**Background**

A maker of bathroom brassware needs a wall-mounted shower arm for private bathrooms and small hotels. It is a rigid pipe that brings mixed water from an elbow in the wall to a fixed shower head, and holds that head up. A plumber fits it once, 2.0 to 2.2 m above the floor.

**Goals**

- Put the outlet at least 200 mm from the wall and at most 40 mm below the inlet axis, for headroom. It points down and away from the wall, 15 to 35 degrees from vertical.
- Pass 15 L/min for a loss under 0.1 bar.
- Carry a 1.5 kg head, and take a 100 N downward pull at the outlet without permanent bend. Some elbows sit in light walls and give; the wall must then still prop the arm.
- Hide the fixings and a tile opening up to 38 mm across. The cover is at most 90 mm across and 20 mm deep, and comes off by hand.
- Keep splash water out of the wall. Show no screw or seam.
- Let the plumber avoid buried pipes and tile joints when drilling.

**Constraints**

- Inlet: R 1/2 to ISO 7-1, reaching 20 mm behind the tile face into an Rp 1/2 elbow.
- Outlet: G 1/2 to ISO 228-1, for a head nut up to 10 mm deep. Its flat washer needs a face at least 1.5 mm wide.
- Working pressure up to 10 bar, tested at 16 bar. Drinking water at 60 °C, briefly 70 °C.
- Bright chrome. The visible pipe must look alike beside the range's 24 mm pipes, within 1.5 mm.
- Under 500 g with fixings.
- 40,000 a year, at a middle price: cost matters, but not at the expense of the finish.
- The maker's saw takes only straight stock, and its plastics moulds open in one straight line, without side cores.

---

## What the arm has to survive

The 1.5 kg head is a light load: 14.7 N × 0.23 m = 3.4 Nm at the wall. The 100 N pull governs, at 100 N × 0.23 m = 23 Nm.

There are two cases. In a firm elbow, the inlet thread carries all of it. In an elbow that gives, the arm pivots and something at the wall face must stop it. With the pivot about 12 mm behind the tile and the prop 10.5 mm in front, the prop carries 100 × 242 / 22.5, or about 1,100 N.

## From wall to spray

**1. A thin tube with two end fittings.** A one-piece arm needs a bore of about 15.5 mm at most, to leave a washer face inside the G 1/2 thread. Even at the slimmest allowed 22.5 mm outside and the shortest allowed 200 mm reach, that pipe weighs about 400 g. The cover, plate and fixings add about 140 g, so it breaks the 500 g limit. I use 25 mm tube with a 1.5 mm wall, the nearest stock size to 24 mm. Its 22 mm bore is larger than the thread's 18.6 mm root, so each end gets a turned nipple.

**2. One bend of 65 degrees on a 32 mm radius.** The outlet then points 25 degrees from vertical, in the middle of the allowed range. I set the reach at 230 mm and the drop at 35 mm. That leaves 6.7 mm of straight tube after the bend, for a socket 6 mm deep. A gentler 40 mm radius would need a drop of about 39 mm, leaving only 1 mm for bending and fitting errors.

The price is stretch: 12.5 / 32 = 39% at the outer fibre. The tube must be annealed C260 brass, because half-hard tube would crack. The outer wall thins to 1.5 / 1.39 = 1.1 mm.

**3. Brazed laps with flush collars.** Both sockets are reamed to 22.5 mm and both spigots are 22.4 mm, which leaves 0.05 mm all round for silver alloy. Collars set the depth and are dressed flush with the tube. The inlet spigot is 12 mm long, so it also backs the thin tube where the plate may press on it. The outlet spigot is 5.5 mm.

**4. Two threads that seal differently.** The inlet is tapered and wedges in the elbow with tape. It has no stop, so the plumber tightens until the outlet points down. The outlet is parallel and seals on its end face. Its 15 mm bore leaves that face 1.78 mm wide, and its shoulder stands 10.5 mm back, so a 10 mm nut meets the washer first.

The inlet bore is only 14 mm, to keep metal under the thread that carries the arm. Its neck, 19 mm outside, sees 23.3 Nm / 475 mm³ = 49 MPa. The thread root at the gauge plane, 11.8 mm behind the tile, sees 24.2 Nm / 432 mm³ = 56 MPa.

## What happens at the tile

**5. A separate plate as the prop.** Screwing the visible cover to the wall would show the screw heads. Instead, a hidden die-cast zinc plate, 74 mm across, takes the load. Its bore is 25.15 mm over a land 9 mm long, so the arm slides through. If the elbow gives, an arm centred in the bore meets the plate after 0.075 × 242 / 22.5 = 0.8 mm of movement at the outlet.

**6. Eight holes for four screws.** They sit on a 60 mm circle. The plumber picks the set of four that misses pipes and joints.

**7. Silicone in three places.** A channel in the plate's back, 46 mm across at its middle, rings the tile opening inside the screw holes. A 1.5 mm chamfer at the bore's mouth takes a second bead, against the tube. The four drilled holes lie outside the ring, where water behind the cover can reach them, so each plug gets a dab of its own, which the plate presses round the screw.

**8. A cover held by an O-ring on the plate.** A grub screw would show. A ring set in the cover's own hole, gripping the pipe, needs an internal groove that a straight-opening mould cannot release. So the ring sits in a turned groove round the plate's hub, and a plain sleeve inside the cover pushes over it. The gap is (38 − 34.7) / 2 = 1.65 mm for a 2 mm cord, which is about 17% squeeze. The cover is 80 mm across and 15 mm deep.

## Making 40,000 a year

- **Arm tube:** annealed C260, bent over a mandrel with spare length for the clamp. The bent tube no longer suits the saw, so its ends are trimmed by milling, then reamed.
- **Nipples:** CW617N brass, turned from bar. The outlet's sealing face is cut in the same set-up as its thread, to keep it square.
- **Arm:** brazed, ground, polished and chrome plated as one. Both ends stay open, so the baths drain.
- **Wall plate:** die cast with its holes, recess and channel. Hub, groove and bore are then turned in one set-up, and the plate is nickel plated.
- **Rosette (the cover):** ABS, moulded through a diaphragm gate in its centre hole, so that no weld line crosses the face. The gate is drilled out and the part chrome plated.
- **Bought:** one EPDM O-ring 34 × 2, four stainless countersunk screws 4 × 40, four nylon plugs 6 × 30.

## Putting it together

At the factory:
1. Push both nipples into the tube up to their collars and braze them.
2. Dress, polish and plate the arm; gauge the threads and leak test it.
3. Grease the O-ring and roll it into the plate's groove.

On site:
1. Fit the arm loosely with the plate on it, mark four holes, and take both away.
2. Drill 45 mm deep and push in the plugs.
3. Fill the back channel with silicone, dab the plugs, set the plate on the wall and leave its screws half a turn slack.
4. Slide the rosette onto the arm from the inlet end. Tape the thread, pass it through the plate and screw it in until the outlet points down. The arm centres the plate.
5. Hold the rosette forward, nip up the screws and fill the bore's mouth with silicone.
6. Push the rosette home and fit the head.

## Verdict against the brief

| Target | Verdict |
|---|---|
| Reach 200 mm or more | Met: 230 mm; one turn of the inlet thread shifts it 1.8 mm |
| Drop 40 mm or less | Met: 35 mm |
| Outlet 15 to 35 degrees | Met: 25 degrees |
| Loss under 0.1 bar at 15 L/min | Met: 1.6 m/s in the 14 mm bore is 0.013 bar of velocity pressure; three times that is 0.04 bar |
| 1.5 kg head; 100 N without permanent bend, firm elbow | Met by calculation: at most 56 MPa in the inlet nipple and 41 MPa in the reamed tube past its spigot, against yields near 120 and 100 MPa; the head's weight on top adds about 15% |
| Wall props the arm if the elbow gives | To be tested: about 270 N of shear per screw, plus pull from the plate's tilt, in walls of unknown quality; the elbow must still hold nearly 1,000 N sideways as the pivot. The plain plugs suit solid walls; a fixing for hollow board must be chosen before the test |
| Cover size; hides fixings and 38 mm opening | Met: 80 × 15 mm over a 74 mm plate |
| Cover comes off by hand | To be tested; estimated grip 18 to 43 N |
| Splash kept out | To be tested: the screw holes lie outside the silicone ring and are sealed by their own dabs, so it all depends on the fitter's silicone |
| No screw or seam shows | Screws: met, all hidden. Seam: to be tested at the dressed outlet joint, on plated samples |
| Choice of drilling positions | Met: two sets of four |
| Inlet and outlet threads | Met: 20 mm behind the tile; 1.78 mm face, 10.5 mm to the shoulder |
| 16 bar | Met by calculation: 1.6 × 22 / (2 × 1.08) = 16 MPa in the thinned bend; every arm is leak tested |
| 60 °C, briefly 70 °C; drinking water | To be tested and certified |
| Chrome; pipe within 1.5 mm of 24 mm | Met: chrome plated, 25 mm |
| Under 500 g | Met: about 440 g (arm 300, plate 100, rosette 20, the rest 20) |
| Middle price | Not costed: parts, brazing and plating must be priced at 40,000 a year before release |

These weak spots are still open:
- The tight bend depends on annealed tube, which has to be ordered specially; trial bends must prove it.
- Only thread friction stops the arm from turning; the plate does not lock it. The torque that turns a taped joint has to be measured, and a lock added if it is too low.
- Without the two silicone beads, the wall opening is not sealed; without the dabs on the plugs, the screw holes are not. The fitting instructions must call for all of them.

design.py (build123d, millimetres) builds the pieces and their assembly, and ends with product, the parts list, where each made piece names the folder of its shop programs. Its other words: bodies: what moves as one, the first standing still; joins: how the copies of a body hold; order: each copy with the way it comes from, and how far; stands: false if it is held, hung or bolted down; mounted: what a wall, door or bench holds; carries: the load of its use; yearly: how many are made in a year; spec: the ratings, loads, sizes and flows of such a product.

FILE: design.py
"""Wall-mounted shower arm. The wall face is y = 0; round pieces are built along z, from the wall into the room."""
from math import cos, radians, sin, tan

from build123d import *


# Arm
REACH = 230                 # wall to outlet centre
DROP = 35                   # tube axis to outlet centre
BEND_ANGLE = 65             # the outlet points 25 degrees from the vertical
BEND_R = 32                 # leaves a straight leg longer than the outlet's socket
TUBE_D = 25                 # the nearest stock tube to 24
TUBE_WALL = 1.5
SOCKET_D = 22.5             # reamed for the brazed laps
SOCKET_CHAMFER = 0.3

# Pipe thread 1/2: G to ISO 228-1 at the outlet, R to ISO 7-1 at the inlet
THREAD_D = 20.955
THREAD_PITCH = 1.814
THREAD_DEPTH = 1.162
R_GAUGE = 8.2               # tip to gauge plane
R_TAPER = 1 / 16            # on the diameter

# Nipples
TIP_CHAMFER = 1.2
SHOULDER_CHAMFER = 0.3
SPIGOT_D = SOCKET_D - 0.1   # gap for the silver alloy
SPIGOT_CHAMFER = 0.4
FUNNEL = 2                  # eases the water from tube to nipple
OUTLET_L = 10.5             # sealing face to shoulder: the head's washer stops its nut
OUTLET_BORE_D = 15          # leaves a sealing face over 1.5 wide
OUTLET_NECK_D = 18.4
OUTLET_NECK_L = 2           # thread relief
OUTLET_COLLAR = 1           # dressed flush with the tube after brazing
OUTLET_SPIGOT = 5.5
INLET_L = 20                # behind the wall face
INLET_BORE_D = 14           # leaves a thick wall under the thread that carries the arm
INLET_NECK_D = 19
INLET_NECK_L = 2.8          # thread relief
INLET_COLLAR = 2
INLET_SPIGOT = 12
SOCKET_SPARE = 0.5          # room under each spigot

# Rosette
ROSETTE_D = 80
ROSETTE_H = 15
ROSETTE_EDGE_R = 0.6
ROSETTE_HOLE_D = TUBE_D + 0.6
ROSETTE_HOLE_R = 0.4
ROSETTE_WALL = 2.4
ROSETTE_DRAFT = 0.6
SLEEVE_D = 38               # bore that grips the O-ring
SLEEVE_WALL = 1.2
SLEEVE_Z = 4.5              # mouth, clear of the screw heads
SLEEVE_LEAD = (0.5, 1.4)    # lead-in, across and along
INSIDE_R = 0.5              # small, so that the mirror face doesn't sink

# Wall plate
PLATE_D = 74
PLATE_T = 3.5
PLATE_DRAFT = 2
PLATE_FILLET = 0.6
HUB_D = 37.4
HUB_H = 12
HUB_LEAD = (0.6, 1.2)       # lead-in for the O-ring, across and along
HUB_FOOT_Z = 4.2            # the turned land begins above the cast fillet
HUB_STOCK = 0.3             # turned off the hub and out of its bore
HUB_BORE_D = TUBE_D + 0.15  # a sliding fit once plated; props the arm where the wall's elbow gives
HUB_BORE_CHAMFER = 1.5      # leads the arm in, then takes the fitter's silicone, which seals on the tube
RECESS_D = 32               # cores the hub out from behind
RECESS_H = 7
GUIDE_D = 28                # stands in the recess and carries the bore on toward the wall
GUIDE_Z = 1.5               # its end, clear of the wall
CHANNEL_D = 46              # for the silicone that seals on the tile, between pipe hole and screw holes
CHANNEL_R = 2
CHANNEL_DEPTH = 1.2
GROOVE_D = 34.7
GROOVE_W = 2.65
GROOVE_Z = 8.5              # middle of the groove
HOLE_COUNT = 8
HOLE_CIRCLE_D = 60
HOLE_D = 5                  # the plate floats on its slack screws until the arm has centred it
SINK_D = 8.5                # 90 degree seat for the screw's head

# Bought parts
RING_ID, RING_CORD = 34, 2  # holds the rosette, and keeps water that runs along the tube off the screws
SCREW_COUNT = 4
SCREW_D, SCREW_L = 4, 40    # the point passes the plug to spread it, in a hole 45 deep
PLUG_D, PLUG_L = 6, 30
PLUG_BORE_D = 3
PLUG_RIBS, PLUG_RIB_PITCH, PLUG_RIB_DEPTH = 4, 3, 0.6

# Worked out
BEND = radians(BEND_ANGLE)
LEG = (DROP - BEND_R * (1 - cos(BEND))) / sin(BEND)     # end of the bend to the sealing face
RUN = REACH - BEND_R * sin(BEND) - LEG * cos(BEND)      # wall to the start of the bend
TUBE_RUN = RUN - INLET_COLLAR
TUBE_LEG = LEG - OUTLET_L - OUTLET_COLLAR
LEG_WAY = Vector(0, -cos(BEND), -sin(BEND))
TUBE_END = Vector(0, -TUBE_RUN - BEND_R * sin(BEND), -BEND_R * (1 - cos(BEND))) + LEG_WAY * TUBE_LEG
CEILING_Z = ROSETTE_H - ROSETTE_WALL                    # back of the rosette's face
AXIS_Z = ROSETTE_D / 2
ON_BASE = (Align.CENTER, Align.CENTER, Align.MIN)


def inlet_thread_d(from_tip):
    """Major diameter of the R 1/2 taper."""
    return THREAD_D + (from_tip - R_GAUGE) * R_TAPER


def corners(sketch, *points):
    """The sketch's vertices nearest to the given (r, z) points."""
    return [sketch.vertices().sort_by_distance((r, z, 0))[0] for r, z in points]


def make_arm_tube():
    with BuildPart() as tube:
        with BuildLine(Plane.YZ) as path:
            Line((0, 0), (-TUBE_RUN, 0))
            bend = CenterArc((-TUBE_RUN, -BEND_R), BEND_R, 90, BEND_ANGLE)
            Line(bend @ 1, (TUBE_END.Y, TUBE_END.Z))
        with BuildSketch(Plane.XZ):
            Circle(TUBE_D / 2)
            Circle(TUBE_D / 2 - TUBE_WALL, mode=Mode.SUBTRACT)
        sweep(path=path.line)
        for mouth, spigot in ((Plane.ZX, INLET_SPIGOT), (Plane(TUBE_END, z_dir=LEG_WAY), OUTLET_SPIGOT)):
            with Locations(mouth):
                CounterSinkHole(SOCKET_D / 2, SOCKET_D / 2 + SOCKET_CHAMFER, spigot + SOCKET_SPARE, 90)
    return tube.part


def nipple(length, bore_d, tip_d, end_d, neck_d, neck_l, collar, spigot):
    """Thread and neck below the shoulder at z = 0, collar and spigot above it."""
    top = collar + spigot
    with BuildPart() as body:
        with BuildSketch(Plane.XZ) as section:
            Polygon((bore_d / 2, -length), (tip_d / 2, -length), (end_d / 2, -neck_l), (neck_d / 2, -neck_l),
                    (neck_d / 2, 0), (TUBE_D / 2, 0), (TUBE_D / 2, collar), (SPIGOT_D / 2, collar),
                    (SPIGOT_D / 2, top), (bore_d / 2, top), align=None)
            chamfer(corners(section, (tip_d / 2, -length)), TIP_CHAMFER)
            chamfer(corners(section, (TUBE_D / 2, 0)), SHOULDER_CHAMFER)
            chamfer(corners(section, (SPIGOT_D / 2, top)), SPIGOT_CHAMFER)
            chamfer(corners(section, (bore_d / 2, top)), FUNNEL)
        revolve(axis=Axis.Z)
    return body.part


def make_inlet_nipple():
    """R 1/2 male, for the Rp 1/2 elbow in the wall."""
    return nipple(INLET_L, INLET_BORE_D, inlet_thread_d(0), inlet_thread_d(INLET_L - INLET_NECK_L), INLET_NECK_D,
                  INLET_NECK_L, INLET_COLLAR, INLET_SPIGOT)


def make_outlet_nipple():
    """G 1/2 male, with a flat end for the shower head's washer."""
    return nipple(OUTLET_L, OUTLET_BORE_D, THREAD_D, THREAD_D, OUTLET_NECK_D, OUTLET_NECK_L, OUTLET_COLLAR, OUTLET_SPIGOT)


def make_rosette():
    slope = tan(radians(ROSETTE_DRAFT))
    rim, hole = ROSETTE_D / 2, ROSETTE_HOLE_D / 2
    edge, lip = (rim - slope * ROSETTE_H, ROSETTE_H), (hole, ROSETTE_H)
    nook = (rim - ROSETTE_WALL - slope * CEILING_Z, CEILING_Z)
    lean = slope * (CEILING_Z - SLEEVE_Z)
    mouth = SLEEVE_D / 2 + slope * (GROOVE_Z - SLEEVE_Z)
    roots = [(mouth + SLEEVE_WALL + lean, CEILING_Z), (mouth - lean, CEILING_Z)]
    with BuildPart() as rosette:
        with BuildSketch(Plane.XZ) as section:
            Polygon((rim, 0), edge, lip, (hole, CEILING_Z), nook, (rim - ROSETTE_WALL, 0), align=None)
            Polygon((mouth + SLEEVE_LEAD[0], SLEEVE_Z), (mouth + SLEEVE_WALL, SLEEVE_Z), *roots,
                    (mouth - slope * SLEEVE_LEAD[1], SLEEVE_Z + SLEEVE_LEAD[1]), align=None)
            fillet(corners(section, edge), ROSETTE_EDGE_R)
            fillet(corners(section, lip), ROSETTE_HOLE_R)
            fillet(corners(section, nook, *roots), INSIDE_R)
        revolve(axis=Axis.Z)
    return rosette.part


def plate_casting():
    """The wall plate as it leaves the die, with stock on the hub and in its bore."""
    slope = tan(radians(PLATE_DRAFT))
    hub, bore = HUB_D / 2 + HUB_STOCK, HUB_BORE_D / 2 - HUB_STOCK
    rim = (PLATE_D / 2 - slope * PLATE_T, PLATE_T)
    root = (hub + slope * (HUB_H - PLATE_T), PLATE_T)
    nooks = [(GUIDE_D / 2 + slope * (RECESS_H - GUIDE_Z), RECESS_H), (RECESS_D / 2 - slope * RECESS_H, RECESS_H)]
    with BuildPart() as plate:
        with BuildSketch(Plane.XZ) as section:
            Polygon((RECESS_D / 2, 0), (PLATE_D / 2, 0), rim, root, (hub, HUB_H),
                    (bore - slope * (HUB_H - GUIDE_Z), HUB_H), (bore, GUIDE_Z), (GUIDE_D / 2, GUIDE_Z), *nooks, align=None)
            fillet(corners(section, rim, root, *nooks), PLATE_FILLET)
            with Locations((CHANNEL_D / 2, CHANNEL_DEPTH - CHANNEL_R)):
                Circle(CHANNEL_R, mode=Mode.SUBTRACT)
        revolve(axis=Axis.Z)
        with Locations((0, 0, PLATE_T)), PolarLocations(HOLE_CIRCLE_D / 2, HOLE_COUNT):
            CounterSinkHole(HOLE_D / 2, SINK_D / 2, counter_sink_angle=90)
    return plate.part


def make_wall_plate():
    hub, bore = HUB_D / 2, HUB_BORE_D / 2
    with BuildPart() as plate:
        add(plate_casting())
        with BuildSketch(Plane.XZ):
            Polygon((hub, HUB_FOOT_Z), (PLATE_D / 2, HUB_FOOT_Z), (PLATE_D / 2, HUB_H), (hub - HUB_LEAD[0], HUB_H),
                    (hub, HUB_H - HUB_LEAD[1]), align=None)
            with Locations((hub, GROOVE_Z)):
                Rectangle(HUB_D - GROOVE_D, GROOVE_W)
            Polygon((0, 0), (bore, 0), (bore, HUB_H - HUB_BORE_CHAMFER), (bore + HUB_BORE_CHAMFER, HUB_H), (0, HUB_H), align=None)
        revolve(axis=Axis.Z, mode=Mode.SUBTRACT)
    return plate.part


def make_o_ring():
    # Drawn round, midway between groove and sleeve, which squeeze it by 17%
    with BuildPart() as ring:
        Torus((GROOVE_D + SLEEVE_D) / 4, RING_CORD / 2)
    return ring.part


def make_screw():
    r = SCREW_D / 2
    with BuildPart() as screw:
        with BuildSketch(Plane.XZ):
            Polygon((0, 0), (0, -SCREW_L), (0.15, -SCREW_L), (r, 1.2 * SCREW_D - SCREW_L), (r, -r), (SCREW_D, 0), align=None)
        revolve(axis=Axis.Z)
        with BuildSketch():  # cross recess
            Rectangle(SCREW_D, SCREW_D / 4)
            Rectangle(SCREW_D / 4, SCREW_D)
        extrude(amount=-r, mode=Mode.SUBTRACT)
    return screw.part


def make_wall_plug():
    # Drawn unspread and without its slit
    r = PLUG_D / 2
    with BuildPart() as plug:
        with BuildSketch(Plane.XZ):
            Polygon((PLUG_BORE_D / 2, 0), (PLUG_BORE_D / 2, -PLUG_L), (r, -PLUG_L), (r, 0), align=None)
            with Locations(*[(r, k * PLUG_RIB_PITCH - PLUG_L) for k in range(PLUG_RIBS)]):
                Polygon((0, 0), (0, PLUG_RIB_PITCH - 1), (-PLUG_RIB_DEPTH, 0), align=None, mode=Mode.SUBTRACT)
        revolve(axis=Axis.Z)
    return plug.part


if __name__ == "__main__":
    wall = Pos(0, 0, AXIS_Z) * Rot(90, 0, 0)
    tube_start = Pos(0, -INLET_COLLAR, AXIS_Z)
    outlet = tube_start * Pos(TUBE_END + LEG_WAY * OUTLET_COLLAR) * Rot(BEND_ANGLE - 90, 0, 0)
    fixings = [wall * place for place in PolarLocations(HOLE_CIRCLE_D / 2, SCREW_COUNT, 360 / HOLE_COUNT)]
    head_z = PLATE_T - (SINK_D / 2 - SCREW_D)
    screw, plug = make_screw(), make_wall_plug()
    assembly = Compound(children=[
        wall * make_wall_plate(),  # Wall plate-1
        wall * Pos(0, 0, GROOVE_Z) * make_o_ring(),  # O-ring-1
        wall * make_rosette(),  # Rosette-1
        wall * make_inlet_nipple(),  # Inlet nipple-1
        tube_start * make_arm_tube(),  # Arm tube-1
        outlet * make_outlet_nipple(),  # Outlet nipple-1
        *[place * Pos(0, 0, head_z) * screw for place in fixings],  # Screw
        *[place * plug for place in fixings],  # Wall plug
    ])

SCREWS = [f"Screw-{k + 1}" for k in range(SCREW_COUNT)]
PLUGS = [f"Wall plug-{k + 1}" for k in range(SCREW_COUNT)]
ROOM, WALL = [0, -1, 0], [0, 1, 0]
SPOUT = Vector(0, -REACH, AXIS_Z - DROP)

product = {
    "name": "Wall-mounted shower arm",
    "yearly": 40000,
    "pieces": {
        "Arm tube": {"folder": "arm_tube", "material": "brass C260", "finish": "chrome"},   # annealed tube, temper O60
        "Inlet nipple": {"folder": "inlet_nipple", "material": "brass CW617N", "finish": "chrome"},
        "Outlet nipple": {"folder": "outlet_nipple", "material": "brass CW617N", "finish": "chrome"},
        "Rosette": {"folder": "rosette", "material": "ABS", "finish": "chrome"},
        "Wall plate": {"folder": "wall_plate", "material": "zinc", "finish": "nickel"},
        "O-ring": {"bought": f"ORING {RING_ID}x{RING_CORD}", "material": "rubber EPDM", "finish": "black rubber"},
        "Screw": {"bought": f"WOOD {SCREW_D}x{SCREW_L}", "material": "stainless steel 304", "finish": "stainless steel"},
        "Wall plug": {"bought": f"nylon wall plug {PLUG_D} x {PLUG_L}", "material": "PA6", "finish": "grey plastic", "grams": 0.7},
    },
    "bodies": {"fixed": ["Inlet nipple-1"]},
    "joins": [
        ["Inlet nipple-1", "Arm tube-1", "solder"],     # silver brazed by torch, not soft soldered
        ["Outlet nipple-1", "Arm tube-1", "solder"],    # silver brazed by torch, not soft soldered
        ["Rosette-1", "O-ring-1", "press"],             # a push fit on rubber that pulls off by hand
    ],
    "order": [
        {"group": "arm", "steps": [
            {"put": ["Arm tube-1"]},
            {"put": ["Inlet nipple-1"], "from": WALL, "travel": 20},
            {"put": ["Outlet nipple-1"], "from": list(LEG_WAY), "travel": 15}]},
        {"group": "plate", "steps": [
            {"put": ["Wall plate-1"]},
            {"put": ["O-ring-1"], "from": ROOM, "travel": 10}]},
        {"group": "fitting", "steps": [
            {"put": ["@arm"]},
            {"put": ["Rosette-1"], "from": WALL, "travel": 40}]},
        # The holes are marked through the plate on the dry-fitted arm, and drilled with both taken away
        {"put": PLUGS},
        # Each plug gets a dab of silicone, as its hole lies outside the channel's ring
        # The plate is bedded on silicone in its channel, and its screws are left half a turn slack
        {"put": ["@plate"], "from": ROOM, "travel": 20},
        {"put": SCREWS, "from": ROOM, "travel": 50},
        # The taped inlet is screwed into the elbow until the outlet points down, and centres the plate; the screws are
        # nipped up and the hub's mouth is filled with silicone before the rosette is pushed home
        {"put": ["@fitting"], "from": ROOM, "travel": 40},
    ],
    "stands": False,
    "mounted": ["Inlet nipple-1", *SCREWS],
    "carries": [{"on": ["Outlet nipple-1"], "newtons": 100}],
    "spec": {
        "size": [ROSETTE_D, None, ROSETTE_D],
        "grams": 440,
        "mates": [["Inlet nipple-1", "R1/2"], ["Outlet nipple-1", "G1/2"]],
        "loads": [{"in": "Arm tube-1", "bar": 16}],
        "flows": [{"of": "water", "bar": 10, "in": [0, INLET_L / 2, AXIS_Z], "out": list(SPOUT - LEG_WAY * OUTLET_L), "bore": INLET_BORE_D}],
    },
}
